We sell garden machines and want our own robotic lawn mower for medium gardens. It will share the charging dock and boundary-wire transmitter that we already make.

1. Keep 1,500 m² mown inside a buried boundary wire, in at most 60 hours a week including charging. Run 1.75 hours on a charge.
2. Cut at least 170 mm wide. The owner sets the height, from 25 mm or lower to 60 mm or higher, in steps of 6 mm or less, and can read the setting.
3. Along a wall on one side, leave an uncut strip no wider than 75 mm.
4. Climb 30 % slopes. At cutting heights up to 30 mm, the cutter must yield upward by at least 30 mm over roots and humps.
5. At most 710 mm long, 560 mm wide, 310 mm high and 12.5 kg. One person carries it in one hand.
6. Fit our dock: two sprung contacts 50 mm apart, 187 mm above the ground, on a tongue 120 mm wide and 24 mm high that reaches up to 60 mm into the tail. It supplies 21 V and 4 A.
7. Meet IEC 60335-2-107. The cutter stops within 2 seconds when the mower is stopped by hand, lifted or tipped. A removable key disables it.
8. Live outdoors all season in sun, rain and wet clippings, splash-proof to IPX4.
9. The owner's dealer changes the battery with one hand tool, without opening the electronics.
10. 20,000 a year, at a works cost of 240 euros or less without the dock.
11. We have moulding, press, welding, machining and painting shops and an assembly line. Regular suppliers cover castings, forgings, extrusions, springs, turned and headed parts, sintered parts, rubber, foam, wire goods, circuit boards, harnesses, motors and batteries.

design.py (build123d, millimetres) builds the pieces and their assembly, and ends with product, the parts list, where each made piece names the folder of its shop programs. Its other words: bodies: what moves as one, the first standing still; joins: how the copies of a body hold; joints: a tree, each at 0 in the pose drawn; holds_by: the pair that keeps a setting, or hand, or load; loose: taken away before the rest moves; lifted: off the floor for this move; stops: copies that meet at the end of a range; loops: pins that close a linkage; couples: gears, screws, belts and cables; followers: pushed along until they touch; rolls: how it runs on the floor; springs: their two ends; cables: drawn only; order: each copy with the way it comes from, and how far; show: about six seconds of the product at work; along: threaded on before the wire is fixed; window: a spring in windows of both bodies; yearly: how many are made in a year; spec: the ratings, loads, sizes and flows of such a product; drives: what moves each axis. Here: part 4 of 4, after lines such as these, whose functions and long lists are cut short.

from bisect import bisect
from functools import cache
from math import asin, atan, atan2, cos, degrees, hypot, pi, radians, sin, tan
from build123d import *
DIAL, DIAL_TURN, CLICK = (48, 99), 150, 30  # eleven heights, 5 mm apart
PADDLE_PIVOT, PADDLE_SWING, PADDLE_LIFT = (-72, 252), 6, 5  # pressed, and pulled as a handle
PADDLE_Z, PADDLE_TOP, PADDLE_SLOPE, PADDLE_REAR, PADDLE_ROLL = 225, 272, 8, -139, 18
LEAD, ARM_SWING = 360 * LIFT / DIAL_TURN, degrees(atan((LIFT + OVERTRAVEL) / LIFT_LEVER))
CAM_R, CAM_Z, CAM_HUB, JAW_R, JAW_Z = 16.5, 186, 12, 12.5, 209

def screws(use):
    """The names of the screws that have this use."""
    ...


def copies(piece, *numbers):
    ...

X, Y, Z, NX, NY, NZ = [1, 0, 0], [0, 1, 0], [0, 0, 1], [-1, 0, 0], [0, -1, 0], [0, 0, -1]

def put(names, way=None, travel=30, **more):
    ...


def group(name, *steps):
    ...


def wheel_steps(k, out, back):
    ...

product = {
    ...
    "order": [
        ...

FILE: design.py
        group("frame", put("Frame-1"), put("Front board-1", NZ, 25), put(screws("front"), NZ, 25), put("@caster", NZ, 25), put(screws("caster"), Z, 25), put(copies("Shell bush", 1, 2), Z, 15),
              put(copies("Cable clip", 1, 2), NZ, 10), put(screws("clips"), NZ, 15), put(copies("Inline plug", 1, 2), NZ, 20),
              put(copies("Bracket", 1, 2), NZ, 30), put("Bracket pin-1", X, 45), put("Bracket pin-2", NX, 45), put(copies("Pin clip", 6, 7), NZ, 18),
              group("link", put("Lift link-1"), put("Lift cam-1", Z, 40, lead=LEAD, at=[*DIAL, JAW_Z])),
              put("Lift spindle-1", Z, 90), put("@link", NZ, 145), put("Large washer-1", NZ, 120), put("Screw M5x10-1", NZ, 125),
              put("Arm-2", NZ, 95), put("Rear arm pin-2", NX, 145), put("Pin clip-2", Z, 15), put("Arm-1", NZ, 25), put("Rear arm pin-1", NX, 145), put("Pin clip-1", NZ, 18),
              put("Lift pin-1", NX, 135), put("Pin clip-5", NZ, 18), put("@deck", NZ, 100), put(copies("Front arm pin", 1, 2), NX, 85), put(copies("Pin clip", 3, 4), Z, 14)),
        put("@frame", Y, 55), put(screws("brackets"), NZ, 45),
        put("Detent spring-1", Z, 40), put("Bezel-1", Z, 30), put(screws("bezel"), Z, 35), put("Detent ball-1", Z, 30), put("Dial-1", Z, 25),
        *wheel_steps(1, X, NX), *wheel_steps(2, NX, X),
        group("rear cover", put("Rear cover-1"), put("Key mat-1", NZ, 20), put("Keypad board-1", NZ, 15), put(screws("keypad"), NZ, 15), put("Keypad boot-1", NZ, 20), put("Keypad overlay-1", Z, 8)),
        group("shell", put("Skirt-1"), put("Front cover-1", Z, 40), put("Badge-1", Z, 20), put("@rear cover", Z, 150), put(screws("covers"), NZ, 40)),
        put("@shell", Z, 240), put(screws("nose"), NZ, 40), put("Bumper-1", NY, 70), put(screws("bumper"), NZ, 40),
        group("battery cover", put("Battery cover-1"), put("Battery gasket-1", Z, 8), put(copies("Battery pad", 1, 2), Z, 12)),
        put("Pack plug-1", NZ, 55), put("Battery-1", NZ, 35), put("@battery cover", NZ, 15), put(screws("battery"), NZ, 15),
        group("hatch", put("Hatch-1"), put("Hatch gasket-1", Z, 8)), put("@hatch", NZ, 10), put(screws("hatch"), NZ, 15),
        group("key", put("Safety key-1"), put("Magnet-2", NZ, 8), put("Key O-ring-1", NZ, 40)), put("@key", Z, 55),
    ],
    "show": [
        {"move": {"dial": 4 * CLICK}, "seconds": 1.2},
        {"move": {"cutter": 1440}, "seconds": 0.8},
        {"move": {"roll": 500, "cutter": 5400}, "seconds": 2.2, "steady": True},
        {"move": {"swivel": 35, "roll": 620, "cutter": 6840}, "seconds": 0.8},
        {"move": {"stop": PADDLE_SWING, "cutter": 7200}, "seconds": 0.4},
        {"move": {"stop": 0, "swivel": 0, "dial": -4 * CLICK}, "seconds": 1.2},
    ],
    "spec": {"size": [637, 506, 278], "grams": 11000, "volts": 18.5, "watts": 52, "run_hours": 1.75,
             "loads": [{"on": "Stop paddle-1", "newtons": 110, "way": [0, -0.7, 0.7], "at": [0, PADDLE_REAR, PADDLE_Z + 12]}]},  # carried by the paddle
}
